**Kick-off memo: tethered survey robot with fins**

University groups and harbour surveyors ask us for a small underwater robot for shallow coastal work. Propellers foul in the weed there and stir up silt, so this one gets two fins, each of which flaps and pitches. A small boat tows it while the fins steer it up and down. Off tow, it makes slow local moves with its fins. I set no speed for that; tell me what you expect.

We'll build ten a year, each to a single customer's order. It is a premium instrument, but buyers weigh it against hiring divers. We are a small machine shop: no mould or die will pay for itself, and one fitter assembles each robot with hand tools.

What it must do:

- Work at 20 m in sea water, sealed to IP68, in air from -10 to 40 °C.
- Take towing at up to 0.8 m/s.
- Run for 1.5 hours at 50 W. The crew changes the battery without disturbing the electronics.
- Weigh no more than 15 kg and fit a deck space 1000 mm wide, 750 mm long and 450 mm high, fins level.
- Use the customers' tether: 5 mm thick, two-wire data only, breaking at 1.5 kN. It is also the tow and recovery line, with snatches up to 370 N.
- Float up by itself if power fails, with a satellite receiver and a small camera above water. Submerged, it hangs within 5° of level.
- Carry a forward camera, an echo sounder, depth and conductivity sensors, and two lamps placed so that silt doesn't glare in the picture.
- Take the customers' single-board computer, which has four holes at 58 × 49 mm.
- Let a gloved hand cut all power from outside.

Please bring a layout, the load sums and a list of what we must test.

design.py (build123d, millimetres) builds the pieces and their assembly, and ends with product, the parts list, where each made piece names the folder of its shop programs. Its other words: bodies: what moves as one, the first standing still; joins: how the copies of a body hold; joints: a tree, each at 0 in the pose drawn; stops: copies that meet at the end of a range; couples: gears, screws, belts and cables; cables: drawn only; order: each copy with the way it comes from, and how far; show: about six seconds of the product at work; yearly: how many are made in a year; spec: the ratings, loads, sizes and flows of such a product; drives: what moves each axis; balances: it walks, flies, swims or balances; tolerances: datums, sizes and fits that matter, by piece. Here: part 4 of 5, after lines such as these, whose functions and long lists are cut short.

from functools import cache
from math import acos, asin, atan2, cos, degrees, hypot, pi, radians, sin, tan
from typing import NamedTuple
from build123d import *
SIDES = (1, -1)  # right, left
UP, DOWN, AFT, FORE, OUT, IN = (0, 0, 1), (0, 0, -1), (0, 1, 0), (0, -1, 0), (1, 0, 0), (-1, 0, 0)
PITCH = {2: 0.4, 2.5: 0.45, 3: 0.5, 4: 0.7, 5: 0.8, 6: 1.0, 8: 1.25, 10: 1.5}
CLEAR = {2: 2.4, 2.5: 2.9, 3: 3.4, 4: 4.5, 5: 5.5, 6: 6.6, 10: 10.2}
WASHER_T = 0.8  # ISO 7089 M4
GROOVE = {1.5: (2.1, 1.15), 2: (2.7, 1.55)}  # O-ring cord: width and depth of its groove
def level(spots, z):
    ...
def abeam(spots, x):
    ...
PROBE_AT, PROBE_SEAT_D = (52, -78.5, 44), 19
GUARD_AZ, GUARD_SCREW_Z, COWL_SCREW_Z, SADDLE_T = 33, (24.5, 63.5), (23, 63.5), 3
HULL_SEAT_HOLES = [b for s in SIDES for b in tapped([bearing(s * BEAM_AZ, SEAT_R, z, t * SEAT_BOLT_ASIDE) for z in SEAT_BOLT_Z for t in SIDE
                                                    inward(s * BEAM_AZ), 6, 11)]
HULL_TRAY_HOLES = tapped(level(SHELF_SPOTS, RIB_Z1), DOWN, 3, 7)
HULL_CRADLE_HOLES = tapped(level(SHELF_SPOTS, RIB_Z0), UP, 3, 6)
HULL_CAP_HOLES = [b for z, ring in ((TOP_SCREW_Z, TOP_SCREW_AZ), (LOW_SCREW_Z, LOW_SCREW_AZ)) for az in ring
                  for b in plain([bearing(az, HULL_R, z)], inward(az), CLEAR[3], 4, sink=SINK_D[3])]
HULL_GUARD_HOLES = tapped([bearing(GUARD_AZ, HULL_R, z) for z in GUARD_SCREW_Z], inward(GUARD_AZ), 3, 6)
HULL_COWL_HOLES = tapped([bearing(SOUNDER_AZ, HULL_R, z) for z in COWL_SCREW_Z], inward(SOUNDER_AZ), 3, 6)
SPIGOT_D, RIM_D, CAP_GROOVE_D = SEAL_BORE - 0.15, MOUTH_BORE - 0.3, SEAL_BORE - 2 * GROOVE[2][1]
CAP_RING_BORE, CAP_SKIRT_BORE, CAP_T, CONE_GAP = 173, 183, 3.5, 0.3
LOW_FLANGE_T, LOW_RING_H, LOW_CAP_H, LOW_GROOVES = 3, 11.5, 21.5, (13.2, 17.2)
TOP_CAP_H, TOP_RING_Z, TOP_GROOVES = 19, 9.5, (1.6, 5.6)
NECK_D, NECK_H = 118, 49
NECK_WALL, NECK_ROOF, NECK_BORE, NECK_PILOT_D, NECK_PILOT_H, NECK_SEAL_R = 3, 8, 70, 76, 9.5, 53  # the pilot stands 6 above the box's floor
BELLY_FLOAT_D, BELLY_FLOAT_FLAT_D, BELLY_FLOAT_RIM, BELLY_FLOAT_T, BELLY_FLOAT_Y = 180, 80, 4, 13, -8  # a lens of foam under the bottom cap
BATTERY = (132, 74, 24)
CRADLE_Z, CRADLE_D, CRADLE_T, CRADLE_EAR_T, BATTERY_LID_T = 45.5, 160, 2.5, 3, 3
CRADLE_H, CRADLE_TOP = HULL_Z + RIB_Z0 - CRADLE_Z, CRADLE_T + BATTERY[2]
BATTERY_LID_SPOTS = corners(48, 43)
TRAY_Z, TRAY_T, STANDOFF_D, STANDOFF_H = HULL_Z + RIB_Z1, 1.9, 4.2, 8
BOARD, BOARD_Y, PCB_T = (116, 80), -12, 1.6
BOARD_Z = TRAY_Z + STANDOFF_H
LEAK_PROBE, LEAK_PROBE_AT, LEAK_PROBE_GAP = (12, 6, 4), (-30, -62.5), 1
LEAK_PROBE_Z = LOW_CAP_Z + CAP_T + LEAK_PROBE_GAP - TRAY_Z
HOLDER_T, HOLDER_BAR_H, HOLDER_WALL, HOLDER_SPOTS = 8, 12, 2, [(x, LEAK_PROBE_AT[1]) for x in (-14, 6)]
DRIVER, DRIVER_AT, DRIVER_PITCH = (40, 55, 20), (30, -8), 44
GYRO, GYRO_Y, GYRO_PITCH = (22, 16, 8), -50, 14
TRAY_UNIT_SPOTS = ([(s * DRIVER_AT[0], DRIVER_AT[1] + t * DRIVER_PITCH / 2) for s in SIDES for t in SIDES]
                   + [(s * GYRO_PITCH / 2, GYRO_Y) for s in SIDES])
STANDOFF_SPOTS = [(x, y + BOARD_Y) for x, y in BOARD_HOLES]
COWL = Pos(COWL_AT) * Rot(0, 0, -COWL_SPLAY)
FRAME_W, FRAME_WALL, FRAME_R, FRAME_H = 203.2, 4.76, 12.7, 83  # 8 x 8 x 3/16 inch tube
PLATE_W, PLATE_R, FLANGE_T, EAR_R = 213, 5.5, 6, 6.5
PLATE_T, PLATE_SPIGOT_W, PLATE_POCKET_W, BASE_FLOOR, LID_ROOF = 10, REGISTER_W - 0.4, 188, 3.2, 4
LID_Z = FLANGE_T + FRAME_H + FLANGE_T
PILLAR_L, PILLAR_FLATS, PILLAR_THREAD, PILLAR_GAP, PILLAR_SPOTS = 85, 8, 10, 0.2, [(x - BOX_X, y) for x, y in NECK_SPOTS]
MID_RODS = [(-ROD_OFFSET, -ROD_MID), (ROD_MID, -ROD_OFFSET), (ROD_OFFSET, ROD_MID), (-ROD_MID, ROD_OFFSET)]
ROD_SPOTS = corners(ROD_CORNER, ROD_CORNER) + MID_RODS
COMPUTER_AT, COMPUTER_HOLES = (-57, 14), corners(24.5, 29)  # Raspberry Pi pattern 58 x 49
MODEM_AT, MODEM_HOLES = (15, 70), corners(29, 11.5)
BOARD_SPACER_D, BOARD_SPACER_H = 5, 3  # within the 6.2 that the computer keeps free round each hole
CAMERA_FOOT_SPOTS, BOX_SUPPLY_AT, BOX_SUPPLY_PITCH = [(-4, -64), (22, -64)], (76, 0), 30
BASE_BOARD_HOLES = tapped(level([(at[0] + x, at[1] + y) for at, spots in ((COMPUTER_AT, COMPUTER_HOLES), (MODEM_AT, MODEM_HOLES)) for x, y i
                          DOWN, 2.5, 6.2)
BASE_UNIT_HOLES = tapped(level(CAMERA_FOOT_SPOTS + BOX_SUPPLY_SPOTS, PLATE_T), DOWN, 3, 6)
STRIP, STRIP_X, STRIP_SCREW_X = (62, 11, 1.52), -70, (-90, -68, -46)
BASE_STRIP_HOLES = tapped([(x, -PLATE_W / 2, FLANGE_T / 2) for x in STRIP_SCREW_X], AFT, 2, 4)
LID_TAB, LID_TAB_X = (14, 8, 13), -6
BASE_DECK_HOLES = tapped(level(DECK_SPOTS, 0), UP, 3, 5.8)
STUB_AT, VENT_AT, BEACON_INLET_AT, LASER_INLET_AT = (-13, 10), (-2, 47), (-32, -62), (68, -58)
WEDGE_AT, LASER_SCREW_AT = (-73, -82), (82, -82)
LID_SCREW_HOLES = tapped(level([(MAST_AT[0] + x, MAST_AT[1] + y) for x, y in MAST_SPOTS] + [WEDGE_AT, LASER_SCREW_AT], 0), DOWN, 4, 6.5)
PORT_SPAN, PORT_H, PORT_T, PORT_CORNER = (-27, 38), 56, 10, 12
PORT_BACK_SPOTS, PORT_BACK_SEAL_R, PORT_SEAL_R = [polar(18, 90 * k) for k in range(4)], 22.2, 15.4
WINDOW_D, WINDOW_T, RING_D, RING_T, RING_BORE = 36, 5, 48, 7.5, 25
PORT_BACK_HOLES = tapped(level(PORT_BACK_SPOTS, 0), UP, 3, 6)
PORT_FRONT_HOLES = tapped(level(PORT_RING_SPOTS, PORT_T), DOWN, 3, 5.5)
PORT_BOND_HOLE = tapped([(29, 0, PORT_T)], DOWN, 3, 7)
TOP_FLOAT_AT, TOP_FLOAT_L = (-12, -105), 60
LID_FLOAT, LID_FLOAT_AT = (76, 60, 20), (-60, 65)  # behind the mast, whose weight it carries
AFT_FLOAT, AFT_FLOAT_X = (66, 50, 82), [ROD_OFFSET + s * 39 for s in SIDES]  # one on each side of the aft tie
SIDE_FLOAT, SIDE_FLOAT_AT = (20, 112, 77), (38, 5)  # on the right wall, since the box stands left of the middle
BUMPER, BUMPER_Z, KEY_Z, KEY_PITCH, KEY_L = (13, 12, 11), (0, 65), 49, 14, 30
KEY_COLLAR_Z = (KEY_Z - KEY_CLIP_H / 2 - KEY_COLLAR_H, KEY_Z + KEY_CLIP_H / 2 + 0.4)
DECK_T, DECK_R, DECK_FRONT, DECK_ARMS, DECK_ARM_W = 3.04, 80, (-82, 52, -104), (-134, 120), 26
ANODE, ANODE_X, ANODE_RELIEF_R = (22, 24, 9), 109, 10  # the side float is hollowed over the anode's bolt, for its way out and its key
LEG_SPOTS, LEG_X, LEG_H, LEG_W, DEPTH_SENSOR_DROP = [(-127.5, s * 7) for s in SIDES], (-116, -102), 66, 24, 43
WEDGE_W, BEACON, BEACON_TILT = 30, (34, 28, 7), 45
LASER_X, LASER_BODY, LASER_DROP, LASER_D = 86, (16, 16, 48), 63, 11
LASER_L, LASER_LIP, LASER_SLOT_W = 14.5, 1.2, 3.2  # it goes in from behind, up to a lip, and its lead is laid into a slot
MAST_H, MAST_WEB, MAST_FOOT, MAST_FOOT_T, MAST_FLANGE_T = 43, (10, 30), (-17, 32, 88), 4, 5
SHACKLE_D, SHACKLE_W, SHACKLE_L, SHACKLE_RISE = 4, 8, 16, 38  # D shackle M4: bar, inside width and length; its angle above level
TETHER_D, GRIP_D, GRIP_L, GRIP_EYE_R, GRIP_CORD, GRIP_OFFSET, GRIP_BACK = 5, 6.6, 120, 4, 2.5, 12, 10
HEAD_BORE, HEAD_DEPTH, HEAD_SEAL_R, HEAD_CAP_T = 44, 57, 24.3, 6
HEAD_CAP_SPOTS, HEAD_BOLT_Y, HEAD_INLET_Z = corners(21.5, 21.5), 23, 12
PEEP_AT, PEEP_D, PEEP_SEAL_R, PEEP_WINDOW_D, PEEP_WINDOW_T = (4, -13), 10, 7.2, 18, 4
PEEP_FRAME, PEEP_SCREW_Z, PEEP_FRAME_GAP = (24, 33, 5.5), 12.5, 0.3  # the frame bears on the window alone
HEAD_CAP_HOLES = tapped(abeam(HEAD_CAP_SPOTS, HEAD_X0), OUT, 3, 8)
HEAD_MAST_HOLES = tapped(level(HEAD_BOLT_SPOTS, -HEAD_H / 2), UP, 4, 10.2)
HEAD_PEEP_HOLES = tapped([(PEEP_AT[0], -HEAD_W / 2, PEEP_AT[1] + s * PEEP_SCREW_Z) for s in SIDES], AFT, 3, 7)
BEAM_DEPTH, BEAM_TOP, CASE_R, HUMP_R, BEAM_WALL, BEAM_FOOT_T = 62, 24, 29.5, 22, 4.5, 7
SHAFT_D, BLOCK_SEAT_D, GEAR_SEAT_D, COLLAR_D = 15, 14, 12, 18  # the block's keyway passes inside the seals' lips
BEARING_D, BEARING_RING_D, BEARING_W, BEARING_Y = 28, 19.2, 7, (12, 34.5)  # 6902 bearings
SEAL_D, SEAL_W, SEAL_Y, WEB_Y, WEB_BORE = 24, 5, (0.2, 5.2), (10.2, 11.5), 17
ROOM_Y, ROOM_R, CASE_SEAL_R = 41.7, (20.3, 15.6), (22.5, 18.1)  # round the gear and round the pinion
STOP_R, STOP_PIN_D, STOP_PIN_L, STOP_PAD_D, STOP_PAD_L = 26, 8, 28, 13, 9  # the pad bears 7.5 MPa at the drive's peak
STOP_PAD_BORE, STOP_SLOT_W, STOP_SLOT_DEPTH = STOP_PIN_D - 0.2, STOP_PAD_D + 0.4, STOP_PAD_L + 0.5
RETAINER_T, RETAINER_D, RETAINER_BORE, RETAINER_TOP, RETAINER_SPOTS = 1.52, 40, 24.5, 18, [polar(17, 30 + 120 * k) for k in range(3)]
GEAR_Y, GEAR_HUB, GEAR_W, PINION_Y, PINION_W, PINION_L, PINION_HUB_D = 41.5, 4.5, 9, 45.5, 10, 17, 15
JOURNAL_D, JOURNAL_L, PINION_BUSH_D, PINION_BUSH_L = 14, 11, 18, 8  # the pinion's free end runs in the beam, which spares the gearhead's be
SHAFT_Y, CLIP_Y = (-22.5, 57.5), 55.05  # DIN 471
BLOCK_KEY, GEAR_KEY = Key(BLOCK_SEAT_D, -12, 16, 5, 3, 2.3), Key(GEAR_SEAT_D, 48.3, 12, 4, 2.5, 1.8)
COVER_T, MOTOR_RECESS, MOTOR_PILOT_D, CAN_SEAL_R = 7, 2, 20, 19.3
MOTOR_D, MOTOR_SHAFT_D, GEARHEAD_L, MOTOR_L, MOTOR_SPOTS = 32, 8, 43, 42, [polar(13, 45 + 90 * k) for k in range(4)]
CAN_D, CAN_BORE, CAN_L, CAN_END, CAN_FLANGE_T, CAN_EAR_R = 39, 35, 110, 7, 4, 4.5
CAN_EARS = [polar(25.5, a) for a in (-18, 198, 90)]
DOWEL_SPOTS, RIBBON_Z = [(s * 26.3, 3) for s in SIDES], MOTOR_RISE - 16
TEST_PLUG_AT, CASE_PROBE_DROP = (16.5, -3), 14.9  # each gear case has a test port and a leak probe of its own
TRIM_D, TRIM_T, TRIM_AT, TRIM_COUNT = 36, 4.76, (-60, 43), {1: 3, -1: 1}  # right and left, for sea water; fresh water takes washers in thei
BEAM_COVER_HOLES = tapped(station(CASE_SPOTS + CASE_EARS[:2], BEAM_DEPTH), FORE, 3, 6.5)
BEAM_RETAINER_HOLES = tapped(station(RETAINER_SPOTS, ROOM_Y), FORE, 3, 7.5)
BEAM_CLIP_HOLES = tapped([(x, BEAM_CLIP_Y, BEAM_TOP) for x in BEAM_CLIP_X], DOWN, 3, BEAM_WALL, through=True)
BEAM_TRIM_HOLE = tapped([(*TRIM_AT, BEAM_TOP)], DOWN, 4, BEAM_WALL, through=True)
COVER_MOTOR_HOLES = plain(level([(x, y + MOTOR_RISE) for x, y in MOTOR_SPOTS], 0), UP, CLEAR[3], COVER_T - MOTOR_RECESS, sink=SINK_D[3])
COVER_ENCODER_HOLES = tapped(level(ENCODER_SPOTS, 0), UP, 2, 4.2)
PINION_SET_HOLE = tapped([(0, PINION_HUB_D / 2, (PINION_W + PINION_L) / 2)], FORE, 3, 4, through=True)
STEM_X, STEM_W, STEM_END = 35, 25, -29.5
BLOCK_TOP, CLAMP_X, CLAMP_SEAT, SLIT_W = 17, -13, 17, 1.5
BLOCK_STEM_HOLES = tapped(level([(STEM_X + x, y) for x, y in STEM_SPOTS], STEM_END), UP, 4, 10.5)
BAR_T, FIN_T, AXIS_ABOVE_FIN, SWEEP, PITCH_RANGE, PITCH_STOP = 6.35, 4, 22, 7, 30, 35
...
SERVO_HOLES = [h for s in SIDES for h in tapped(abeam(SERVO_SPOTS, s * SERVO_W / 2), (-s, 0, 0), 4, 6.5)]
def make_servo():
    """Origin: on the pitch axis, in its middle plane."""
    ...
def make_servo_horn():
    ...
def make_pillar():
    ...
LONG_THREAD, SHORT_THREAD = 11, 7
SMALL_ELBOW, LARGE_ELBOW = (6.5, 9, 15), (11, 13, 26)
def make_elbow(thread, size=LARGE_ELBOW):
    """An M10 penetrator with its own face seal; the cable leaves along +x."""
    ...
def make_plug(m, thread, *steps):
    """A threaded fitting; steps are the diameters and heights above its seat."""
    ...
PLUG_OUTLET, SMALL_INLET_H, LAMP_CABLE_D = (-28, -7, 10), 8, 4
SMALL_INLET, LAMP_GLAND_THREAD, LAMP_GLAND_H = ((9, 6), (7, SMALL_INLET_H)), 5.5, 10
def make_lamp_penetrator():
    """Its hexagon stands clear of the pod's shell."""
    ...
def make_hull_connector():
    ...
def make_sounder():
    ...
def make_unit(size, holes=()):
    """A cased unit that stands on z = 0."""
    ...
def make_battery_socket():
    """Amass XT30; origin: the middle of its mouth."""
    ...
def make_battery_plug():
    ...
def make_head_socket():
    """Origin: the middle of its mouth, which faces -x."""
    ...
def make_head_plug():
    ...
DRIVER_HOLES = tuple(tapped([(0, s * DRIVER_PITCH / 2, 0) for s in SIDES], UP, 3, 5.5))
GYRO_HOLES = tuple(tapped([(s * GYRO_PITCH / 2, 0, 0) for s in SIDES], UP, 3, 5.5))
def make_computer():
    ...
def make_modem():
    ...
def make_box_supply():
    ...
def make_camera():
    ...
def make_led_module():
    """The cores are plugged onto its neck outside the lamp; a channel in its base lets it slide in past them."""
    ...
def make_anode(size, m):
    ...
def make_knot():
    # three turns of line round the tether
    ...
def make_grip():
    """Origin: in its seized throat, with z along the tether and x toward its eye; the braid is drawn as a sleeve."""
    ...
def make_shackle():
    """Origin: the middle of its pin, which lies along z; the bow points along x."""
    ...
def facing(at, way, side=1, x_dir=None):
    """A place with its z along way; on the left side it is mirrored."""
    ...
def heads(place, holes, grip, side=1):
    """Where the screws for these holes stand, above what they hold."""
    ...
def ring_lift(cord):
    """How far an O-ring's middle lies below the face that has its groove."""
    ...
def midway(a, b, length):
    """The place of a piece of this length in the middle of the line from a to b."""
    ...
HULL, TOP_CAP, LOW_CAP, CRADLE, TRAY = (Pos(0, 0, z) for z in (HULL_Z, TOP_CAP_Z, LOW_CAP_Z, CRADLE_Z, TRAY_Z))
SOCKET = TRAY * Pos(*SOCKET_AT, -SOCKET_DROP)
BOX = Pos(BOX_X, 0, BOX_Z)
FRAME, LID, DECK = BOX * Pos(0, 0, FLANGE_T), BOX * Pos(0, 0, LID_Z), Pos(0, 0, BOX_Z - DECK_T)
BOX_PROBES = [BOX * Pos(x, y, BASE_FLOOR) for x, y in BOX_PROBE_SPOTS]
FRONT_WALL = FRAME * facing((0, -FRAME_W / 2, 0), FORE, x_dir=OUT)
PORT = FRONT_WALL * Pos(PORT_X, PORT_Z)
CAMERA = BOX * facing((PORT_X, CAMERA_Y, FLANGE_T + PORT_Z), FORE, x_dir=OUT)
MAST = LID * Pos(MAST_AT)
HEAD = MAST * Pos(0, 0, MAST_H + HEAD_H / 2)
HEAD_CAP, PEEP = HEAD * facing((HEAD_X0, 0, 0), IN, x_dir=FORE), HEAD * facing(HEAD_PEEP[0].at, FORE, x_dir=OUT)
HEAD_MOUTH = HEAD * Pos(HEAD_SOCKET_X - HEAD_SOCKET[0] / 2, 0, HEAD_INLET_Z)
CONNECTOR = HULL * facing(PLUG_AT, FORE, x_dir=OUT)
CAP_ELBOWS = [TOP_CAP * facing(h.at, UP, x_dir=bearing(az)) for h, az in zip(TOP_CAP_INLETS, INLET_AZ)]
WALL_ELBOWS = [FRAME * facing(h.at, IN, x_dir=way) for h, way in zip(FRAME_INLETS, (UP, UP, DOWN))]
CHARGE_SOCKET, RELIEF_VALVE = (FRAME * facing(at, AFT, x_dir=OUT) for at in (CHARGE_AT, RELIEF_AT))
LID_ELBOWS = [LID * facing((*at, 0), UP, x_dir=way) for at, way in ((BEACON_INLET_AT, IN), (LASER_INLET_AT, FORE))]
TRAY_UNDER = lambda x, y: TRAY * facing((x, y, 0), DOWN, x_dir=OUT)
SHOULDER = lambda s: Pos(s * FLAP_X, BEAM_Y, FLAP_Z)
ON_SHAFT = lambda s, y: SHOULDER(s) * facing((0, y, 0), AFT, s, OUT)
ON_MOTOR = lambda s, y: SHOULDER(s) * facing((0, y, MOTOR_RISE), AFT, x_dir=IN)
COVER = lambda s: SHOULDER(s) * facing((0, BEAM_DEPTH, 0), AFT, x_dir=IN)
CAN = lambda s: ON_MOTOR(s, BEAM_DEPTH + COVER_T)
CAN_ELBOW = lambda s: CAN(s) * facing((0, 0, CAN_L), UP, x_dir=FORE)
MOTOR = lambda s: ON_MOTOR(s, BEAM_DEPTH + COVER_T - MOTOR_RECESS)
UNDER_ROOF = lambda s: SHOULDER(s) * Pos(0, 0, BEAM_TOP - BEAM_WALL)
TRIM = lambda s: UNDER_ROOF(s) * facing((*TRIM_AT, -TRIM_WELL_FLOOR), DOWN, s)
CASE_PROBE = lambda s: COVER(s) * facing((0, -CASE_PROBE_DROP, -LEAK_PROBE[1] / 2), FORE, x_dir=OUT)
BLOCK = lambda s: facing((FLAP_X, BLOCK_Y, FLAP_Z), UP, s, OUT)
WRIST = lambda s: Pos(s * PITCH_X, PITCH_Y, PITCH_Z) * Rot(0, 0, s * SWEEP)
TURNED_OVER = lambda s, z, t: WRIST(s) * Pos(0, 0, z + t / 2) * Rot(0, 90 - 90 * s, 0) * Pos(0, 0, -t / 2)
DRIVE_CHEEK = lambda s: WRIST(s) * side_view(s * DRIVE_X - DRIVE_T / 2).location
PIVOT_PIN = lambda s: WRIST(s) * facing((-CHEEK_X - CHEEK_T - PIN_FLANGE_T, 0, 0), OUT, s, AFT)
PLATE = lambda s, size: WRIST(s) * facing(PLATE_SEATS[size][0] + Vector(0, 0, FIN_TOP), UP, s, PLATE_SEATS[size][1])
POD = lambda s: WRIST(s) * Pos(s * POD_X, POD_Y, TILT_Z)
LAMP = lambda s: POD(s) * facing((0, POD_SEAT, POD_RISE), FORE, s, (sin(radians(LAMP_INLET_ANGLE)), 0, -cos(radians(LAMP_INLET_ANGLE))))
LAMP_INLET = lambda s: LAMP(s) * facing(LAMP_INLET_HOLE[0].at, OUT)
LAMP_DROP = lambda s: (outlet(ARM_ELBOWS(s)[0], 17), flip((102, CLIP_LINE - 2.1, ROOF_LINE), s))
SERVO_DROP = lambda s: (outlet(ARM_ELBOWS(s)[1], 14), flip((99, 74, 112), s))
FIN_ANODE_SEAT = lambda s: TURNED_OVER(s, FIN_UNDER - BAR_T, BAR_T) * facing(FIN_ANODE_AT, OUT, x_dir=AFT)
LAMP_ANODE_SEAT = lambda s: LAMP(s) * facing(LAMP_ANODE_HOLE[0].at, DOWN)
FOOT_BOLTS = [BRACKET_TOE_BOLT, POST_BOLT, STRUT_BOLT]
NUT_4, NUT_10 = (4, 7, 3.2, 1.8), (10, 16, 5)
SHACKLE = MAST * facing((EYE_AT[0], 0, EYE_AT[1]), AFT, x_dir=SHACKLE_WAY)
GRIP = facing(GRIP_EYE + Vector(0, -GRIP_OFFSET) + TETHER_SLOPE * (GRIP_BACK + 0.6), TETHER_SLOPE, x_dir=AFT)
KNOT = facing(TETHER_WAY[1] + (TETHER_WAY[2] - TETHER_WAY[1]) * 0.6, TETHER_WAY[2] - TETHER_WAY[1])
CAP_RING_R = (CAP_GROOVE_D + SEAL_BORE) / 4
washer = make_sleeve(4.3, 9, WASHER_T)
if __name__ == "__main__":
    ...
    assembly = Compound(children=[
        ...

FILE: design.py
        TOP_CAP * make_top_cap(),  # Top cap-1
        LOW_CAP * make_bottom_cap(),  # Bottom cap-1
        LOW_CAP * facing((0, BELLY_FLOAT_Y, 0), DOWN) * make_belly_float(),  # Belly float-1
        *[cap * Pos(0, 0, z + GROOVE[2][0] / 2) * make_o_ring(CAP_RING_R, 2) for cap, grooves in ((TOP_CAP, TOP_GROOVES), (LOW_CAP, LOW_GROOVES)) for z in grooves],  # Cap O-ring
        *[at * make_sunk_screw(3, 8) for at in heads(HULL, HULL_CAP_HOLES, -0.04)],  # Cap screw
        *[at * make_elbow(LONG_THREAD) for at in CAP_ELBOWS[:2] + CAP_ELBOWS[3:5]],  # Arm penetrator
        *[at * make_elbow(LONG_THREAD) for at in CAP_ELBOWS[2::3]],  # Motor penetrator
        *[at * make_elbow(LONG_THREAD, SMALL_ELBOW) for at in WALL_ELBOWS[::2]],  # Sensor penetrator
        WALL_ELBOWS[1] * make_elbow(LONG_THREAD),  # Tether penetrator-1
        *[at * facing((0, 0, -wall), DOWN, x_dir=AFT) * make_nut(*NUT_10) for places, wall in ((CAP_ELBOWS, CAP_T), (WALL_ELBOWS + [CHARGE_SOCKET, RELIEF_VALVE], FRAME_WALL)) for at in places],  # Penetrator nut
        CRADLE * make_cradle(),  # Battery cradle-1
        CRADLE * Pos(0, 0, CRADLE_T) * make_unit(BATTERY),  # Battery-1
        CRADLE * Pos(0, 0, CRADLE_TOP) * make_battery_lid(),  # Battery lid-1
        *[CRADLE * Pos(x, y, CRADLE_TOP + BATTERY_LID_T) * make_tapping_screw(2.9, 9.5) for x, y in BATTERY_LID_SPOTS],  # Battery lid screw
        TRAY * Pos(*LEAK_PROBE_AT, LEAK_PROBE_Z) * make_unit(LEAK_PROBE),  # Leak probe-1
        TRAY * make_socket_holder(),  # Socket holder-1
        *[TRAY * Pos(x, y, TRAY_T) * make_tapping_screw(2.9, 9.5) for x, y in HOLDER_SPOTS],  # Holder screw
        SOCKET * make_battery_socket(),  # Battery socket-1
        SOCKET * make_battery_plug(),  # Battery plug-1
        *[at * make_cap_screw(3, 8) for at in heads(HULL, HULL_CRADLE_HOLES, CRADLE_EAR_T)],  # Cradle screw
        TRAY * make_tray(),  # Tray-1
        *[TRAY * Pos(at) * make_sleeve(3, STANDOFF_D, STANDOFF_H) for at in STANDOFF_SPOTS],  # Standoff
        *[TRAY_UNDER(s * DRIVER_AT[0], DRIVER_AT[1]) * make_unit(DRIVER, DRIVER_HOLES) for s in SIDES],  # Motor driver
        TRAY_UNDER(0, GYRO_Y) * make_unit(GYRO, GYRO_HOLES),  # Gyro-1
        *[TRAY * Pos(x, y, TRAY_T) * make_button_screw(3, 6) for x, y in TRAY_UNIT_SPOTS],  # Unit screw, thread lock
        Pos(0, BOARD_Y, BOARD_Z) * make_control_board(),  # Control board-1
        *[Pos(x, y, BOARD_Z + PCB_T) * make_button_screw(3, 6) for x, y in STANDOFF_SPOTS],  # Control board screw
        *[at * make_cap_screw(3, 8) for at in heads(HULL, HULL_TRAY_HOLES, TRAY_T)],  # Tray screw
        HULL * facing(PROBE_AT, FORE) * make_plug(10, 12, (17, 14), (12, 14), (12, 38), (5, 41)),  # Conductivity probe-1
        HULL * make_probe_guard(),  # Probe guard-1
        HULL * make_sounder_cowl(),  # Sounder cowl-1
        HULL * COWL * make_sounder(),  # Echo sounder-1
        *[at * make_button_screw(3, 8) for at in heads(HULL, HULL_GUARD_HOLES + HULL_COWL_HOLES, SADDLE_T)],  # Saddle screw
        CONNECTOR * make_hull_connector(),  # Hull connector-1
        TOP_CAP * Pos(0, 0, NECK_H - ring_lift(2)) * make_o_ring(NECK_SEAL_R, 2),  # Neck O-ring-1
        BOX * make_box_base(),  # Box base-1
        *[BOX * Pos(x, y, BASE_FLOOR) * make_pillar() for x, y in PILLAR_SPOTS],  # Pillar, thread lock
        BOX * facing((STRIP_SCREW_X[1], -PLATE_W / 2, 0), FORE, x_dir=OUT) * make_rubbing_strip(),  # Rubbing strip-1
        *[at * make_cap_screw(2, 5) for at in heads(BOX, BASE_STRIP_HOLES, STRIP[2])],  # Strip screw
        DECK * make_deck(),  # Deck-1
        *[at * make_button_screw(3, 8) for at in heads(BOX, BASE_DECK_HOLES, DECK_T)],  # Deck screw
        DECK * make_sensor_leg(),  # Sensor leg-1
        *[DECK * Pos(x, y, DECK_T) * make_tapping_screw(2.9, 9.5) for x, y in LEG_SPOTS],  # Leg screw
        DECK * facing((LEG_X[1] - 3, 0, -DEPTH_SENSOR_DROP), IN) * make_pin(10, 14),  # Depth sensor-1
        DECK * Pos(ANODE_X, 0, DECK_T) * make_anode(ANODE, 4),  # Anode-1
        DECK * Pos(ANODE_X, 0, DECK_T + ANODE[2]) * make_button_screw(4, 20),  # Anode bolt-1
        DECK * facing((ANODE_X, 0, 0), DOWN) * make_nut(*NUT_4),  # Anode nut-1
        *[at * make_sleeve(2.7, BOARD_SPACER_D, BOARD_SPACER_H) for at in heads(BOX, BASE_BOARD_HOLES, 0)],  # Board spacer
        BOX * Pos(*COMPUTER_AT, PLATE_T + BOARD_SPACER_H) * make_computer(),  # Computer-1
        BOX * Pos(*MODEM_AT, PLATE_T + BOARD_SPACER_H) * make_modem(),  # Tether modem-1
        *[at * make_cap_screw(2.5, 10) for at in heads(BOX, BASE_BOARD_HOLES, BOARD_SPACER_H + PCB_T)],  # Computer screw
        BOX * Pos(*BOX_SUPPLY_AT, PLATE_T) * make_box_supply(),  # Computer converter-1
        *[at * make_button_screw(3, 6) for at in heads(BOX, BASE_UNIT_HOLES[2:], PCB_T)],  # Converter screw
        BOX * make_camera_bracket(),  # Camera bracket-1
        *[at * make_cap_screw(3, 8) for at in heads(BOX, BASE_UNIT_HOLES[:2], 3)],  # Camera bracket screw
        CAMERA * make_camera(),  # Camera-1
        *[CAMERA * Pos(x, y, PCB_T) * make_tapping_screw(2.2, 6.5) for x, y in CAMERA_SPOTS],  # Camera screw
        FRAME * make_box_frame(),  # Box frame-1
        *[FRAME * Pos(0, 0, z) * make_frame_seal() for z in (-ring_lift(2), FRAME_H + ring_lift(2))],  # Frame O-ring
        *[FRAME * Pos(at) * make_tie_sleeve() for at in ROD_SPOTS],  # Tie sleeve
        *[LID * Pos(at) * make_cap_screw(5, LID_Z) for at in ROD_SPOTS],  # Tie bolt
        *[FRAME * Pos(*MID_RODS[0], z) * make_bumper() for z in BUMPER_Z],  # Bumper
        *[FRAME * Pos(*MID_RODS[0], z) * make_key_collar() for z in KEY_COLLAR_Z],  # Key collar
        FRAME * Pos(*MID_RODS[0], KEY_Z) * make_key(),  # Switch key-1
        *[FRAME * Pos(*MID_RODS[0], KEY_Z) * facing((20 - KEY_L, 1, s * KEY_PITCH / 2), IN) * make_pin(6, 20) for s in SIDES],  # Key magnet
        FRONT_WALL * facing((MID_RODS[0][0] - 20, KEY_Z, -FRAME_WALL), DOWN, x_dir=OUT) * make_unit((22, 10, 6)),  # Reed switch-1
        CHARGE_SOCKET * make_plug(10, LONG_THREAD, (16, 7), (13, 7), (13, 16), (15.5, 16), (15.5, 32), (11, 35)),  # Charge socket-1
        RELIEF_VALVE * make_plug(10, LONG_THREAD, (16, 8), (14, 8), (14, 22), (11, 24)),  # Relief valve-1
        PORT * make_port_plate(),  # Port plate-1
        PORT * Pos(0, 0, ring_lift(1.5)) * make_o_ring(PORT_BACK_SEAL_R, 1.5),  # Port O-ring-1
        *[at * make_cap_screw(3, 10) for at in heads(PORT, PORT_BACK_HOLES, FRAME_WALL)],  # Port screw
        PORT * Pos(0, 0, PORT_T - ring_lift(1.5)) * make_o_ring(PORT_SEAL_R, 1.5),  # Window O-ring-1
        PORT * Pos(0, 0, PORT_T) * make_port_window(),  # Port window-1
        PORT * Pos(0, 0, PORT_T) * make_port_ring(),  # Port ring-1
        *[at * make_button_screw(3, 12) for at in heads(PORT, PORT_FRONT_HOLES, RING_T)],  # Ring screw
        *[at * make_button_screw(3, 6) for at in heads(PORT, PORT_BOND_HOLE, 0)],  # Bonding screw
        FRONT_WALL * make_port_panel(),  # Port panel-1
        FRONT_WALL * make_side_panel(),  # Side panel-1
        *[FRAME * Pos(x, (FRAME_W + AFT_FLOAT[1]) / 2, (FRAME_H - AFT_FLOAT[2]) / 2) * make_aft_float() for x in AFT_FLOAT_X],  # Aft float
        FRAME * Pos((FRAME_W + SIDE_FLOAT[0]) / 2, *SIDE_FLOAT_AT) * make_side_float(),  # Side float-1
        LID * make_box_lid(),  # Box lid-1
        LID * Pos(LID_TAB_X, -PLATE_W / 2) * make_lid_tab(),  # Lid tab-1
        LID * facing((TOP_FLOAT_AT[0], TOP_FLOAT_AT[1] + TOP_FLOAT_L, 0), FORE, x_dir=OUT) * make_top_float(),  # Top float-1
        LID * Pos(LID_FLOAT_AT) * make_lid_float(),  # Lid float-1
        LID * Pos(STUB_AT) * make_plug(10, 9, (15, 8), (9, 10), (8, 40), (5, 42)),  # Radio antenna-1
        LID * Pos(VENT_AT) * make_plug(10, 9, (16, 8), (13, 8), (13, 20), (9, 23)),  # Vacuum test plug-1
        *[at * make_elbow(SHORT_THREAD, SMALL_ELBOW) for at in LID_ELBOWS],  # Short penetrator
        LID * Pos(WEDGE_AT[0], 0) * make_beacon_wedge(),  # Beacon wedge-1
        LID * Pos(WEDGE_AT[0], 0) * BEACON_SEAT * make_unit(BEACON),  # Acoustic beacon-1
        LID * Pos(LASER_X, 0) * make_laser_holder(),  # Laser holder-1
        LID * facing((LASER_X, LASER_Y - LASER_BODY[1] / 2 + LASER_LIP, -LASER_DROP), AFT) * make_pin(LASER_D, LASER_L),  # Laser-1
        *[at * make_button_screw(4, 10) for at in heads(LID, LID_SCREW_HOLES[4:], 5)],  # Lid fitting screw
        MAST * make_mast(),  # Mast-1
        *[at * washer for at in heads(LID, LID_SCREW_HOLES[:4], MAST_FOOT_T)],  # Mast washer
        *[at * make_cap_screw(4, 10) for at in heads(LID, LID_SCREW_HOLES[:4], MAST_FOOT_T + WASHER_T)],  # Mast screw
        *[at * make_cap_screw(4, 14) for at in heads(HEAD, HEAD_MAST_HOLES, MAST_FLANGE_T)],  # Mast top screw
        HEAD * make_head(),  # Mast head-1
        HEAD * make_head_carrier(),  # Head carrier-1
        HEAD * facing((PEEP_AT[0], HEAD_CAMERA_Y, PEEP_AT[1]), AFT) * make_pin(HEAD_CAMERA_D, HEAD_CAMERA_L),  # Surface camera-1
        HEAD * facing(CAMERA_SET_HOLE[0].at, IN) * make_insert(),  # Camera insert-1
        *[at * make_set_screw(3, CAMERA_SET_L) for at in heads(HEAD, CAMERA_SET_HOLE, HEAD_CAMERA_D / 2 + CAMERA_SET_L - CAMERA_BOSS_L)],  # Camera set screw
        HEAD_MOUTH * make_head_socket(),  # Head socket-1
        HEAD_MOUTH * make_head_plug(),  # Head plug-1
        HEAD * Pos(COMPASS_AT) * make_unit(COMPASS),  # Compass-1
        HEAD * Pos(GNSS_AT) * make_unit(GNSS),  # Satellite antenna-1
        HEAD_CAP * Pos(0, 0, -ring_lift(1.5)) * make_o_ring(HEAD_SEAL_R, 1.5),  # Head O-ring-1
        HEAD_CAP * make_head_cap(),  # Head cap-1
        *[at * make_button_screw(3, 12) for at in heads(HEAD, HEAD_CAP_HOLES, HEAD_CAP_T) + heads(HEAD, HEAD_PEEP_HOLES, PEEP_FRAME_GAP + PEEP_FRAME[2])],  # Head screw
        PEEP * Pos(0, 0, -ring_lift(1.5)) * make_o_ring(PEEP_SEAL_R, 1.5),  # Head window O-ring-1
        PEEP * make_head_window(),  # Head window-1
        PEEP * Pos(0, 0, PEEP_FRAME_GAP) * make_window_frame(),  # Window frame-1
        HEAD_CAP * Pos(0, HEAD_INLET_Z, HEAD_CAP_T) * make_plug(6, 6, *SMALL_INLET),  # Head penetrator-1
        SHACKLE * make_shackle(),  # Tether shackle-1
        SHACKLE * Pos(0, 0, SHACKLE_W / 2 + SHACKLE_D) * make_cap_screw(SHACKLE_D, SHACKLE_W + 2 * SHACKLE_D),  # Shackle pin, thread lock-1
        GRIP * make_grip(),  # Tether grip-1
        KNOT * make_knot(),  # Tether knot-1
        SHOULDER(1) * make_right_beam(),  # Right beam-1
        SHOULDER(-1) * make_left_beam(),  # Left beam-1
        *[at * make_cap_screw(6, 16) for at in heads(HULL, HULL_SEAT_HOLES, BEAM_FOOT_T)],  # Beam screw, thread lock
        *[SHOULDER(s) * facing(h.at, UP, s) * Rot(0, 0, 180) * make_cable_clip() for s in SIDES for h in BEAM_CLIP_HOLES],  # Cable clip
        *[at * make_button_screw(3, 8) for s in SIDES for at in heads(SHOULDER(s), BEAM_CLIP_HOLES, 3.5, s)],  # Clip screw
        *[at * make_button_screw(4, 40) for s in SIDES for at in heads(SHOULDER(s), BEAM_TRIM_HOLE, 0, s)],  # Trim bolt, thread lock
        UNDER_ROOF(1) * make_right_beam_float(),  # Right beam float-1
        UNDER_ROOF(-1) * make_left_beam_float(),  # Left beam float-1
        *[TRIM(s) * Pos(0, 0, k * TRIM_T) * make_trim_weight() for s in SIDES for k in range(TRIM_COUNT[s])],  # Trim weight
        *[TRIM(s) * Pos(0, 0, TRIM_COUNT[s] * TRIM_T) * make_nut(*NUT_4) for s in SIDES],  # Trim nut
        *[ON_SHAFT(s, y) * make_lip_seal() for s in SIDES for y in SEAL_Y],  # Lip seal
        *[ON_SHAFT(s, y) * make_sleeve(BEARING_RING_D + 0.1, BEARING_D, BEARING_W) for s in SIDES for y in BEARING_Y],  # Bearing outer ring
        *[ON_SHAFT(s, y) * make_sleeve(SHAFT_D, BEARING_RING_D, BEARING_W) for s in SIDES for y in BEARING_Y],  # Bearing inner ring
        *[ON_MOTOR(s, ROOM_Y - PINION_BUSH_L) * make_sleeve(JOURNAL_D, PINION_BUSH_D + 0.04, PINION_BUSH_L) for s in SIDES],  # Pinion bush
        *[ON_SHAFT(s, COLLAR_Y[0]) * make_bearing_spacer() for s in SIDES],  # Bearing spacer
        *[ON_SHAFT(s, 0) * make_flap_shaft() for s in SIDES],  # Flap shaft
        *[ON_SHAFT(s, BLOCK_KEY.middle) * make_shaft_key(BLOCK_KEY) for s in SIDES],  # Block key
        *[ON_SHAFT(s, GEAR_KEY.middle) * make_shaft_key(GEAR_KEY) for s in SIDES],  # Gear key
        *[ON_SHAFT(s, SHAFT_Y[1] - MAGNET_SEAT[1]) * make_pin(6, MAGNET_SEAT[1]) for s in SIDES],  # Encoder magnet
        *[COVER(s) * Pos(0, 0, ROOM_Y - BEAM_DEPTH) * make_retainer() for s in SIDES],  # Bearing retainer
        *[at * make_button_screw(3, 8) for s in SIDES for at in heads(SHOULDER(s), BEAM_RETAINER_HOLES, RETAINER_T, s)],  # Retainer screw, thread lock
        *[ON_SHAFT(s, GEAR_Y) * make_gear() for s in SIDES],  # Flap gear
        *[ON_SHAFT(s, CLIP_Y + 0.05) * make_circlip() for s in SIDES],  # Circlip
        *[COVER(s) * Pos(x, y, -5.5) * make_pin(3, 12) for s in SIDES for x, y in DOWEL_SPOTS],  # Cover dowel
        *[COVER(s) * Pos(0, 0, -ring_lift(1.5)) * make_case_seal() for s in SIDES],  # Case O-ring
        *[COVER(s) * make_gear_cover() for s in SIDES],  # Gear cover
        *[COVER(s) * Pos(0, RIBBON_Z, 0) * make_sleeve(2.3, 2.94, COVER_T - MOTOR_RECESS - 0.2) for s in SIDES],  # Ribbon bush
        *[MOTOR(s) * make_gearmotor() for s in SIDES],  # Flap gearmotor
        *[MOTOR(s) * make_gearmotor_shaft() for s in SIDES],  # Gearmotor shaft

        *[at * make_sunk_screw(3, 10) for s in SIDES for at in heads(COVER(s), COVER_MOTOR_HOLES, -0.04)],  # Motor screw, thread lock
        *[ON_MOTOR(s, PINION_Y) * make_pinion() for s in SIDES],  # Flap pinion
        *[at * make_set_screw(3, 3) for s in SIDES for at in heads(ON_MOTOR(s, PINION_Y), PINION_SET_HOLE, MOTOR_SHAFT_D / 2 + 3 - PINION_HUB_D / 2)],  # Pinion set screw, thread lock
        *[COVER(s) * Rot(0, 180, 0) * make_encoder_board() for s in SIDES],  # Encoder board
        *[at * make_cap_screw(2, 5) for s in SIDES for at in heads(COVER(s), COVER_ENCODER_HOLES, PCB_T)],  # Encoder screw
        *[at * make_unit(LEAK_PROBE) for at in [CASE_PROBE(s) for s in SIDES] + BOX_PROBES],  # Leak probe
        *[COVER(s) * Pos(*TEST_PLUG_AT, COVER_T) * make_plug(5, 6, (9, 3), (8, 4)) for s in SIDES],  # Case test plug
        *[at * make_cap_screw(3, 12) for s in SIDES for at in heads(SHOULDER(s), BEAM_COVER_HOLES[:3], COVER_T, s)],  # Cover screw
        *[CAN(s) * Pos(0, 0, -ring_lift(1.5)) * make_o_ring(CAN_SEAL_R, 1.5) for s in SIDES],  # Can O-ring
        *[CAN(s) * make_motor_can() for s in SIDES],  # Motor can
        *[CAN_ELBOW(s) * make_elbow(SHORT_THREAD) for s in SIDES],  # Can penetrator
        *[CAN(s) * Pos(x, y, CAN_FLANGE_T) * make_cap_screw(3, 16) for s in SIDES for x, y in CAN_EARS[:2]],  # Can screw
        *[CAN(s) * Pos(*CAN_EARS[2], CAN_FLANGE_T) * make_cap_screw(3, 10) for s in SIDES],  # Can top screw
        *[BLOCK(s) * make_shoulder_block() for s in SIDES],  # Shoulder block
        *[BLOCK(s) * Pos(CLAMP_X, 0, CLAMP_SEAT) * make_cap_screw(5, 30) for s in SIDES],  # Clamp screw, thread lock
        *[SHOULDER(s) * facing((0, STOP_PAD_L, STOP_R), FORE) * make_pin(STOP_PIN_D, STOP_PIN_L) for s in SIDES],  # Stop pin
        *[SHOULDER(s) * facing((0, STOP_PAD_L, STOP_R), FORE) * make_sleeve(STOP_PAD_BORE, STOP_PAD_D, STOP_PAD_L) for s in SIDES],  # Stop buffer
        *[BLOCK(s) * Pos(STEM_X, 0, BLOCK_TOP) * make_cable_guide() for s in SIDES],  # Cable guide
        WRIST(1) * make_right_link(),  # Right link-1
        WRIST(-1) * make_left_link(),  # Left link-1
        *[at * washer for s in SIDES for at in heads(BLOCK(s), BLOCK_STEM_HOLES, STEM.position.Z - LINK_ROOF)],  # Link washer
        *[at * make_button_screw(4, 16) for s in SIDES for at in heads(BLOCK(s), BLOCK_STEM_HOLES, STEM.position.Z - LINK_ROOF + WASHER_T)],  # Link screw, thread lock
        *[WRIST(s) * Pos(s * SERVO_X, 0, 0) * make_servo() for s in SIDES],  # Pitch servo
        *[TURNED_OVER(s, 0, 0) * make_servo_horn() for s in SIDES],  # Servo horn
        *[WRIST(s) * facing(at, IN, s) * make_button_screw(4, 8) for s in SIDES for at in abeam(SERVO_SPOTS, SERVO_SEAT_X)],  # Servo screw, thread lock
        *[WRIST(s) * facing(at, OUT, s) * make_button_screw(4, 10) for s in SIDES for at in abeam(SERVO_OUTER_SPOTS, LINK_W / 2)],  # Servo side screw, thread lock
        *[midway(*SERVO_DROP(s), WET_PLUG_L) * make_sleeve(SERVO_CABLE_D + 0.2, WET_PLUG_D, WET_PLUG_L) for s in SIDES],  # Servo connector
        *[midway(*LAMP_DROP(s), WET_PLUG_L) * make_sleeve(LAMP_CABLE_D + 0.2, WET_PLUG_D, WET_PLUG_L) for s in SIDES],  # Lamp connector
        *[WRIST(s) * facing((-LINK_W / 2, 0, 0), OUT, s) * make_sleeve(PIN_D + 0.04, BUSH_D + 0.06, BUSH_L) for s in SIDES],  # Pivot bush
        WRIST(1) * make_right_bracket(),  # Right fin bracket-1
        WRIST(-1) * make_left_bracket(),  # Left fin bracket-1
        *[DRIVE_CHEEK(s) * make_drive_cheek() for s in SIDES],  # Drive cheek
        *[at * make_button_screw(3, 12) for s in SIDES for at in heads(WRIST(s), HORN_HOLES, DRIVE_T, s)],  # Horn screw, thread lock
        *[at * make_sunk_screw(3, 14) for s in SIDES for at in heads(DRIVE_CHEEK(s), DRIVE_FOOT_HOLES, BAR_T - 0.04)],  # Cheek screw, thread lock
        *[PIVOT_PIN(s) * facing((x, y, PIN_FLANGE_T), DOWN) * make_insert() for s in SIDES for x, y in PIN_SPOTS],  # Pin insert
        *[PIVOT_PIN(s) * make_pivot_pin() for s in SIDES],  # Pivot pin
        *[at * make_button_screw(3, 6) for s in SIDES for at in heads(PIVOT_PIN(s), PIN_HOLES, 0)],  # Pin screw, thread lock
        *[TURNED_OVER(s, FIN_UNDER, FIN_T) * make_fin() for s in SIDES],  # Fin
        *[TURNED_OVER(s, FIN_UNDER - BAR_T, BAR_T) * make_root_bar() for s in SIDES],  # Root bar
        *[WRIST(s) * Pos(s * x, y, FIN_TOP) * make_button_screw(4, 10) for s in SIDES for x, y in BAR_LUGS],  # Lug screw, thread lock
        *[WRIST(s) * Pos(s * STRAP_AT[0], STRAP_AT[1], FIN_TOP) * make_fin_strap() for s in SIDES],  # Fin strap
        *[WRIST(s) * Pos(s * x, y, FIN_TOP + STRAP[2]) * make_button_screw(3, 12) for s in SIDES for x, y in STRAP_SPOTS],  # Strap screw, thread lock
        *[WRIST(s) * Pos(s * x, y, BRACKET_BOLT_Z) * make_cap_screw(4, 35) for s in SIDES for x, y in BRACKET_BOLTS],  # Bracket bolt, thread lock
        *[WRIST(s) * Pos(s * x, y, FIN_TOP + POST_FOOT_T) * washer for s in SIDES for x, y in FOOT_BOLTS],  # Foot washer
        *[WRIST(s) * Pos(s * x, y, FIN_TOP + POST_FOOT_T + WASHER_T) * make_button_screw(4, 16) for s in SIDES for x, y in FOOT_BOLTS],  # Foot screw, thread lock
        *[WRIST(s) * facing((*HEEL_BOLT, FIN_TOP + HEEL_SEAT_H), UP, s) * washer for s in SIDES],  # Heel washer
        *[WRIST(s) * facing((*HEEL_BOLT, FIN_TOP + HEEL_SEAT_H + WASHER_T), UP, s) * make_cap_screw(4, 35) for s in SIDES],  # Heel bolt, thread lock
        *[PLATE(s, OUTER_PLATE) * make_outer_plate() for s in SIDES],  # Outer corner plate
        *[PLATE(s, INNER_PLATE) * make_inner_plate() for s in SIDES],  # Inner corner plate
        *[PLATE(s, AFT_PLATE) * make_aft_plate() for s in SIDES],  # Aft corner plate
        *[PLATE(s, size) * facing(at, DOWN) * make_tapping_screw(2.9, 13) for s in SIDES for size in PLATE_SEATS for at in level(PLATE_SCREWS(size), -FIN_T - JAW_T)],  # Corner plate screw
        *[WRIST(s) * Pos(s * FAIRLEAD_AT[0], FAIRLEAD_AT[1], FIN_TOP) * make_fairlead() for s in SIDES],  # Fairlead
        *[WRIST(s) * facing((FAIRLEAD_AT[0] + x, FAIRLEAD_AT[1] + y, FIN_UNDER), DOWN, s) * make_tapping_screw(2.9, 13) for s in SIDES for x, y in FAIRLEAD_SPOTS],  # Fairlead screw
        WRIST(1) * make_right_post(),  # Right post-1
        WRIST(-1) * make_left_post(),  # Left post-1
        WRIST(1) * make_right_strut(),  # Right strut-1
        WRIST(-1) * make_left_strut(),  # Left strut-1
        *[WRIST(s) * facing((TILT_BOLT_X, POD_Y, TILT_Z), IN, s) * make_cap_screw(4, 35) for s in SIDES],  # Tilt bolt
        *[WRIST(s) * facing((STRUT_FACE + STRUT_T, POD_Y, TILT_Z), OUT, s) * washer for s in SIDES],  # Tilt washer
        *[WRIST(s) * facing((STRUT_FACE + STRUT_T + WASHER_T, POD_Y, TILT_Z), OUT, s) * make_nut(*NUT_4) for s in SIDES],  # Tilt nut
        *[POD(s) * make_pod_shell() for s in SIDES],  # Pod shell
        *[LAMP(s) * make_lamp_body() for s in SIDES],  # Lamp body
        *[LAMP_INLET(s) * make_lamp_penetrator() for s in SIDES],  # Lamp penetrator
        *[LAMP(s) * Pos(0, 0, LAMP_FLOOR) * make_led_module() for s in SIDES],  # LED module
        *[LAMP(s) * Pos(0, 0, LAMP_L - LENS_T) * make_lens() for s in SIDES],  # Lamp window
        *[LAMP(s) * Pos(0, 0, LAMP_L - LENS_T / 2) * make_o_ring((LENS_GROOVE_D + LENS_D + 0.1) / 4, 1.5) for s in SIDES],  # Lamp O-ring
        *[LAMP(s) * Pos(0, 0, LAMP_NOSE) * make_bezel() for s in SIDES],  # Lamp bezel
        *[at * make_button_screw(4, 12) for s in SIDES for at in heads(LAMP(s), LAMP_BACK_HOLE, POD_BACK - POD_SEAT)],  # Lamp screw, thread lock
        *[FIN_ANODE_SEAT(s) * make_anode(FIN_ANODE, 3) for s in SIDES],  # Fin anode
        *[FIN_ANODE_SEAT(s) * Pos(0, 0, FIN_ANODE[2]) * make_button_screw(3, 14) for s in SIDES],  # Fin anode screw
        *[LAMP_ANODE_SEAT(s) * make_sleeve(CLEAR[3], *LAMP_ANODE) for s in SIDES],  # Lamp anode
        *[LAMP_ANODE_SEAT(s) * Pos(0, 0, LAMP_ANODE[1]) * make_button_screw(3, 14) for s in SIDES],  # Lamp anode screw
    ])


# ---- The product

ALUMINIUM, SHEET, STAINLESS, ACETAL, NYLON = "aluminium 6061-T6", "aluminium 5052-H32", "stainless steel 316", "acetal (POM)", "PA12"
WHITE, BLACK, ORANGE, PAINTED, ANODISED = "white plastic", "black plastic", "#d2600f plastic", "white paint", "black anodised"
# the servo's bevel pair turns on the fast side of its spur gears, whose last pair has 12 and 36 teeth of module 0.6, 15 wide
PITCH_SERVO = ("oil-filled right-angle subsea servo for 100 m, with 22 mm brushless motor 24 V 45 W, steel planetary and bevel gears ahead of "
               "three case-hardened spur stages, 380:1 in all, 7.5 N m lasting, 24 N m peak, output flange and magnetic encoder")
HANDS = {1: "right", -1: "left"}


def made(material, finish, *names):
    return {name: {"folder": name.lower().replace(" ", "_"), "material": material, "finish": finish} for name in names}


def standard(size, *names, material=STAINLESS, finish="stainless steel"):
    return {name: {"bought": size, "material": material, "finish": finish} for name in names}


def seal(middle_r, cord, name):
    return standard(f"ORING {round(2 * middle_r - cord)}x{cord}", name, material="rubber EPDM", finish="black rubber")


def unit(name, what, material, finish, grams, *threads):
    return {name: {"bought": what, "material": material, "finish": finish, "grams": grams, **({"threads": list(threads)} if threads else {})}}


def thread(male, d, start, end, pitch=None):
    return {"male": male, "d": d, "pitch": pitch or PITCH[d], "from": list(start), "to": list(end)}


def stud(d, length):
    return thread(True, d, (0, 0, 0), (0, 0, -length))


def elbow(name, cable_sizes, length):
    what = f"swivel elbow cable penetrator M10 x {length}, with compression gland for {cable_sizes} mm cable and O-ring seal"
    return unit(name, what, ALUMINIUM, ANODISED, 10, stud(10, length))


def moulded_elbow(name, cable_d, length):
    what = f"swivel elbow penetrator M10 x {length}, with potted cores, O-ring seal and a polyurethane boot moulded onto {cable_d} mm cable"
    return unit(name, what, ALUMINIUM, "black rubber", 13, stud(10, length))


def threads_of(holes):
    return [thread(False, h.thread, h.at, Vector(h.at) + Vector(h.way) * h.thread_depth) for h in holes]


pieces = {
    **made(ALUMINIUM, PAINTED, "Hull", "Bottom cap", "Motor can", "Drive cheek"),
    **made(ALUMINIUM, ANODISED, "Top cap", "Box frame", "Port plate", "Port ring", "Right beam", "Left beam", "Gear cover", "Shoulder block", "Lamp body",
           "Lamp bezel", "Box lid", "Head cap", "Mast"),
    **made(ALUMINIUM, "aluminium", "Box base", "Tie sleeve", "Bearing spacer"),
    **made(SHEET, ANODISED, "Deck", "Root bar", "Fin strap"),
    **made(SHEET, "aluminium", "Tray", "Rubbing strip"),
    **made(STAINLESS, "stainless steel", "Flap shaft", "Pivot pin", "Bearing retainer", "Trim weight"),
    **made("case-hardening steel 16MnCr5", "blackened steel", "Flap gear", "Flap pinion"),
    **made("acrylic", "clear", "Port window", "Head window", "Lamp window", "Battery lid"),
    **made(ACETAL, WHITE, "Mast head"),
    **made("HDPE", "#26262e plastic", "Fin"),
    **made("foam", ORANGE, "Top float", "Lid float", "Aft float", "Side float", "Belly float"),
    **made("foam", BLACK, "Right beam float", "Left beam float"),
    **made("foam", "#8f3c10 plastic", "Port panel", "Side panel"),
    **made(NYLON, WHITE, "Probe guard", "Sounder cowl", "Sensor leg", "Laser holder", "Right link", "Left link", "Right fin bracket",
           "Left fin bracket", "Right strut", "Left strut", "Fairlead", "Cable guide", "Pod shell"),
    **made(NYLON, BLACK, "Battery cradle", "Socket holder", "Camera bracket", "Switch key", "Key collar", "Beacon wedge", "Window frame",
           "Head carrier", "Cable clip", "Outer corner plate", "Inner corner plate", "Aft corner plate", "Right post", "Left post"),
    **made(NYLON, "#c8b820 plastic", "Bumper"), **made(NYLON, "grey plastic", "Lid tab"),
    **made("FR4", "green plastic", "Control board", "Encoder board"),
    **standard("ISO4762 M2x5", "Encoder screw", "Strip screw"), **standard("ISO4762 M2.5x10", "Computer screw"),
    **standard("ISO4762 M3x8", "Cradle screw", "Tray screw", "Camera bracket screw"), **standard("ISO4762 M3x10", "Port screw", "Can top screw"),
    **standard("ISO4762 M3x12", "Cover screw"), **standard("ISO4762 M3x16", "Can screw"),
    **standard("ISO4762 M4x14", "Mast top screw"),
    **standard("ISO4762 M4x10", "Mast screw"), **standard("ISO4762 M4x16", "Shackle pin, thread lock"),
    **standard("ISO4762 M4x35", "Bracket bolt, thread lock", "Heel bolt, thread lock", "Tilt bolt"),
    **standard("ISO4762 M5x95", "Tie bolt"), **standard("ISO4762 M5x30", "Clamp screw, thread lock"), **standard("ISO4762 M6x16", "Beam screw, thread lock"),
    **standard("ISO7380 M3x6", "Unit screw, thread lock", "Control board screw", "Converter screw", "Pin screw, thread lock", "Bonding screw"),
    **standard("ISO7380 M3x8", "Deck screw", "Saddle screw", "Clip screw", "Retainer screw, thread lock"),
    **standard("ISO7380 M3x12", "Ring screw", "Head screw", "Strap screw, thread lock", "Horn screw, thread lock"),
    **standard("ISO7380 M3x14", "Fin anode screw", "Lamp anode screw"),
    **standard("ISO7380 M4x8", "Servo screw, thread lock"), **standard("ISO7380 M4x40", "Trim bolt, thread lock"),
    **standard("ISO7380 M4x10", "Lid fitting screw", "Lug screw, thread lock", "Servo side screw, thread lock"),
    **standard("ISO7380 M4x12", "Lamp screw, thread lock"),
    **standard("ISO7380 M4x16", "Foot screw, thread lock", "Link screw, thread lock"), **standard("ISO7380 M4x20", "Anode bolt"),
    **standard("ISO10642 M3x8", "Cap screw"), **standard("ISO10642 M3x10", "Motor screw, thread lock"), **standard("ISO10642 M3x14", "Cheek screw, thread lock"),
    **standard("ISO4026 M3x3", "Pinion set screw, thread lock"), **standard("ISO4026 M3x6", "Camera set screw"),
    **standard("TAPPING 2.2x6.5", "Camera screw"), **standard("TAPPING 2.9x9.5", "Battery lid screw", "Leg screw", "Holder screw"),
    **standard("TAPPING 2.9x13", "Corner plate screw", "Fairlead screw"),
    **standard("ISO10511 M4", "Trim nut", "Anode nut", "Tilt nut"), **standard("ISO4035 M10", "Penetrator nut"),
    **standard("ISO7089 M4", "Mast washer", "Link washer", "Foot washer", "Heel washer", "Tilt washer"),
    **standard("STANDOFF M3x8", "Standoff"), **standard("INSERT M3x4", "Pin insert", "Camera insert"),
    **standard("ISO2338 3x12", "Cover dowel"), **standard("ISO2338 8x28", "Stop pin"),
    **standard("BEARING 6902", "Bearing outer ring", "Bearing inner ring", material="bearing steel 100Cr6"),
    "Encoder magnet": {"bought": "MAGNET 6x2.5"}, "Key magnet": {"bought": "MAGNET 6x20"},
    **seal(CAP_GROOVE_D / 2, 2, "Cap O-ring"), **seal(NECK_SEAL_R, 2, "Neck O-ring"), **seal(PORT_BACK_SEAL_R, 1.5, "Port O-ring"),
    **seal(PORT_SEAL_R, 1.5, "Window O-ring"),
    **seal(HEAD_SEAL_R, 1.5, "Head O-ring"), **seal(PEEP_SEAL_R, 1.5, "Head window O-ring"), **seal(CAN_SEAL_R, 1.5, "Can O-ring"),
    **seal(LENS_GROOVE_D / 2 + 0.5, 1.5, "Lamp O-ring"),
    **unit("Frame O-ring", "O-ring 240 x 2, EPDM 70", "rubber EPDM", "black rubber", 3),
    **unit("Case O-ring", "O-ring 56 x 1.5, EPDM 70", "rubber EPDM", "black rubber", 0.4),
    **unit("Lip seal", "spring-loaded rotary shaft seal 15 x 24 x 5, 5 bar, stainless spring", "rubber FKM", "black rubber", 2),
    **unit("Stop buffer", "polyurethane buffer sleeve 7.8 x 13 x 9, 90 Shore A", "TPU", "black rubber", 0.9),
    **unit("Pinion bush", "sintered bronze bush 14 x 18 x 8", "sintered bronze", "bronze", 5.5),
    **unit("Ribbon bush", "insulating bush 2.3 x 3 x 4.8", "PA6", WHITE, 0.1),
    **unit("Pivot bush", "polymer plain bearing 8 x 10 x 5 for use under water", ACETAL, BLACK, 0.2),
    **unit("Block key", "parallel key DIN 6885 A 5 x 5 x 16", STAINLESS, "stainless steel", 3),
    **unit("Gear key", "parallel key DIN 6885 A 4 x 4 x 12", STAINLESS, "stainless steel", 1.4),
    "Circlip": {"bought": "stainless circlip DIN 471 12 x 1", "material": "stainless steel 304", "finish": "stainless steel", "grams": 0.5, "flexible": True},
    **unit("Pillar, thread lock", "hexagon spacer M5 x 85, 8 across flats, with a stud of 10", "aluminium 7075-T6", "aluminium", 13.5, stud(5, PILLAR_THREAD)),
    **unit("Board spacer", "round spacer 2.7 x 5 x 3", ALUMINIUM, "aluminium", 0.1),
    **moulded_elbow("Motor penetrator", 6, LONG_THREAD), **moulded_elbow("Can penetrator", 6, SHORT_THREAD),
    **moulded_elbow("Tether penetrator", TETHER_D, LONG_THREAD), **moulded_elbow("Arm penetrator", "3.5 or 4", LONG_THREAD),
    **elbow("Sensor penetrator", "2.2 to 3", LONG_THREAD), **elbow("Short penetrator", "2.2 to 3", SHORT_THREAD),
    **unit("Head penetrator", "potted cable penetrator M6 for 2.5 mm cable, with O-ring seal", ALUMINIUM, ANODISED, 1.5, stud(6, 6)),
    **unit("Lamp penetrator", "compression cable gland M8 for 4 mm cable, 10 bar, with O-ring seal", ALUMINIUM, ANODISED, 2.6, stud(8, LAMP_GLAND_THREAD)),
    **unit("Servo connector", "keyed underwater in-line plug and socket, 3 pins 5 A, 100 m, moulded on 3.5 mm cable", "rubber CR", "black rubber", 4),
    **unit("Lamp connector", "keyed underwater in-line plug and socket, 2 pins 5 A, 100 m, moulded on 4 mm cable", "rubber CR", "black rubber", 4),
    **unit("Relief valve", "pressure relief valve M10, opens at 0.3 bar, with O-ring seal", ALUMINIUM, ANODISED, 12, stud(10, LONG_THREAD)),
    **unit("Case test plug", "screw plug M5 with O-ring seal", STAINLESS, "stainless steel", 2.5, stud(5, 6)),
    **unit("Hull connector", "right-angle underwater bulkhead connector M10, 4 pins, with O-ring seal", "rubber CR", "black rubber", 16, stud(10, 12)),
    **unit("Charge socket", "underwater bulkhead connector M10, 2 pins 5 A, with O-ring seal and blanking plug", "rubber CR", "black rubber", 18,
           stud(10, LONG_THREAD)),
    **unit("Vacuum test plug", "vent and vacuum test plug M10 with O-ring seal", ALUMINIUM, ANODISED, 11, stud(10, 9)),
    **unit("Radio antenna", "potted stub antenna 2.4 GHz, M10 with O-ring seal", "rubber CR", "black rubber", 9, stud(10, 9)),
    **unit("Satellite antenna", "GNSS receiver with patch antenna 3.3 V 0.1 W, I2C", "ABS", "grey plastic", 7),
    **unit("Acoustic beacon", "potted acoustic position beacon 69 kHz, 3.3 V 0.3 W", "ASA", WHITE, 14),
    **unit("Conductivity probe", "conductivity and temperature sensor 3.3 V 0.1 W, I2C, M10 with O-ring seal", ACETAL, WHITE, 16, stud(10, 12)),
    **unit("Echo sounder", "potted echo sounder 5 V 0.5 W, 3.3 V serial, 30 m range", "rubber CR", "black rubber", 14),
    **unit("Depth sensor", "potted pressure sensor 0 to 5 bar, 3.3 V, I2C", STAINLESS, "stainless steel", 5),
    **unit("Laser", "potted scaling laser 3.3 V 0.1 W, class 2", ALUMINIUM, ANODISED, 4),
    **unit("Leak probe", "leak sensor with sponge tip 3.3 V", "ABS", "grey plastic", 0.5),
    **unit("Reed switch", "cased reed switch 50 V 0.5 A", "ABS", BLACK, 2),
    **unit("Anode", "zinc anode 22 x 24 x 9", "zinc", "dark grey paint", 32),
    **unit("Fin anode", "zinc anode 30 x 6 x 8", "zinc", "zinc", 9.7), **unit("Lamp anode", "zinc anode, round, 9 x 7", "zinc", "zinc", 2.7),
    **unit("Tether knot", "stopper knot of 6 mm line", "PA6", "#d8dcd8 plastic", 3),
    **unit("Tether grip", "braided aramid cable grip with offset eye and seized throat, 120 long, for a 5 mm tether with aramid braid, both breaking at 1.5 kN",
           "PA6", "#d8dcd8 plastic", 5),
    **unit("Tether shackle", "D shackle M4, working load 1.4 kN", STAINLESS, "stainless steel", 7,
           thread(False, SHACKLE_D, (0, 0, -SHACKLE_W / 2), (0, 0, -SHACKLE_W / 2 - SHACKLE_D))),
    **unit("Battery", "lithium-ion battery 6S 21.6 V 5 Ah 108 Wh, 15 A, with protection board and thermistor", "PVC", "blue plastic", 480),
    **unit("Battery socket", "keyed cable socket XT30, 15 A lasting", "PA6", "yellow plastic", 1),
    **unit("Battery plug", "keyed cable plug XT30, 15 A lasting, on the battery's lead", "PA6", "yellow plastic", 1),
    **unit("Motor driver", "brushless motor driver 10 to 30 V, 5 A lasting, 10 A peak, with Hall inputs", ALUMINIUM, "aluminium", 55,
           *threads_of(DRIVER_HOLES)),
    **unit("Gyro", "inertial sensor, 6 axes, 3.3 V, I2C", ALUMINIUM, "aluminium", 6, *threads_of(GYRO_HOLES)),
    **unit("Computer", "single-board computer 5 V 5 W, Raspberry Pi 4 pattern", "FR4", "green plastic", 48),
    **unit("Tether modem", "two-wire Ethernet modem 5 V 2 W", "FR4", "blue plastic", 22),
    **unit("Computer converter", "step-down converter 24 V to 5 V 4 A", "FR4", "green plastic", 12),
    **unit("Camera", "low-light board camera 3.3 V 1 W with M12 lens", "ABS", "#9fb4c0 plastic", 18),
    **unit("Surface camera", "miniature USB stick camera 5 V 0.5 W", "ABS", BLACK, 3),
    **unit("Head socket", "keyed socket block, 8 pins at 1.25 mm pitch, with three outlets", "PA6", WHITE, 0.6),
    **unit("Head plug", "keyed crimp plug, 8 pins at 1.25 mm pitch", "PA6", WHITE, 0.2),
    **unit("Compass", "magnetometer module 3.3 V, I2C", "ABS", BLACK, 2),
    **unit("LED module", "LED lamp module with driver and reflector 24 V 6 W", ALUMINIUM, "aluminium", 12),
    **unit("Flap gearmotor", "brushless gear motor 24 V 45 W with Hall sensors, 32 mm, planetary 51:1", "stainless steel 303", "steel", 325,
           *threads_of(GEARMOTOR_HOLES)),
    **unit("Gearmotor shaft", "brushless gear motor 24 V 45 W with Hall sensors, 32 mm, planetary 51:1", "stainless steel 420", "steel", 14),
    **unit("Pitch servo", PITCH_SERVO, ALUMINIUM, ANODISED, 330, *threads_of(SERVO_HOLES)),
    **unit("Servo horn", PITCH_SERVO, STAINLESS, "stainless steel", 34, *threads_of(HORN_HOLES)),
}
pieces["Lamp body"]["threads"] = ([thread(True, LAMP_THREAD_D, (0, 0, LAMP_NOSE + 1.5), (0, 0, LAMP_L), 1)]
                                  + threads_of(LAMP_INLET_HOLE + LAMP_BACK_HOLE + LAMP_ANODE_HOLE))
pieces["Lamp bezel"]["threads"] = [thread(False, LAMP_THREAD_D, (0, 0, 0), (0, 0, LAMP_THREAD_L - 1.4), 1)]
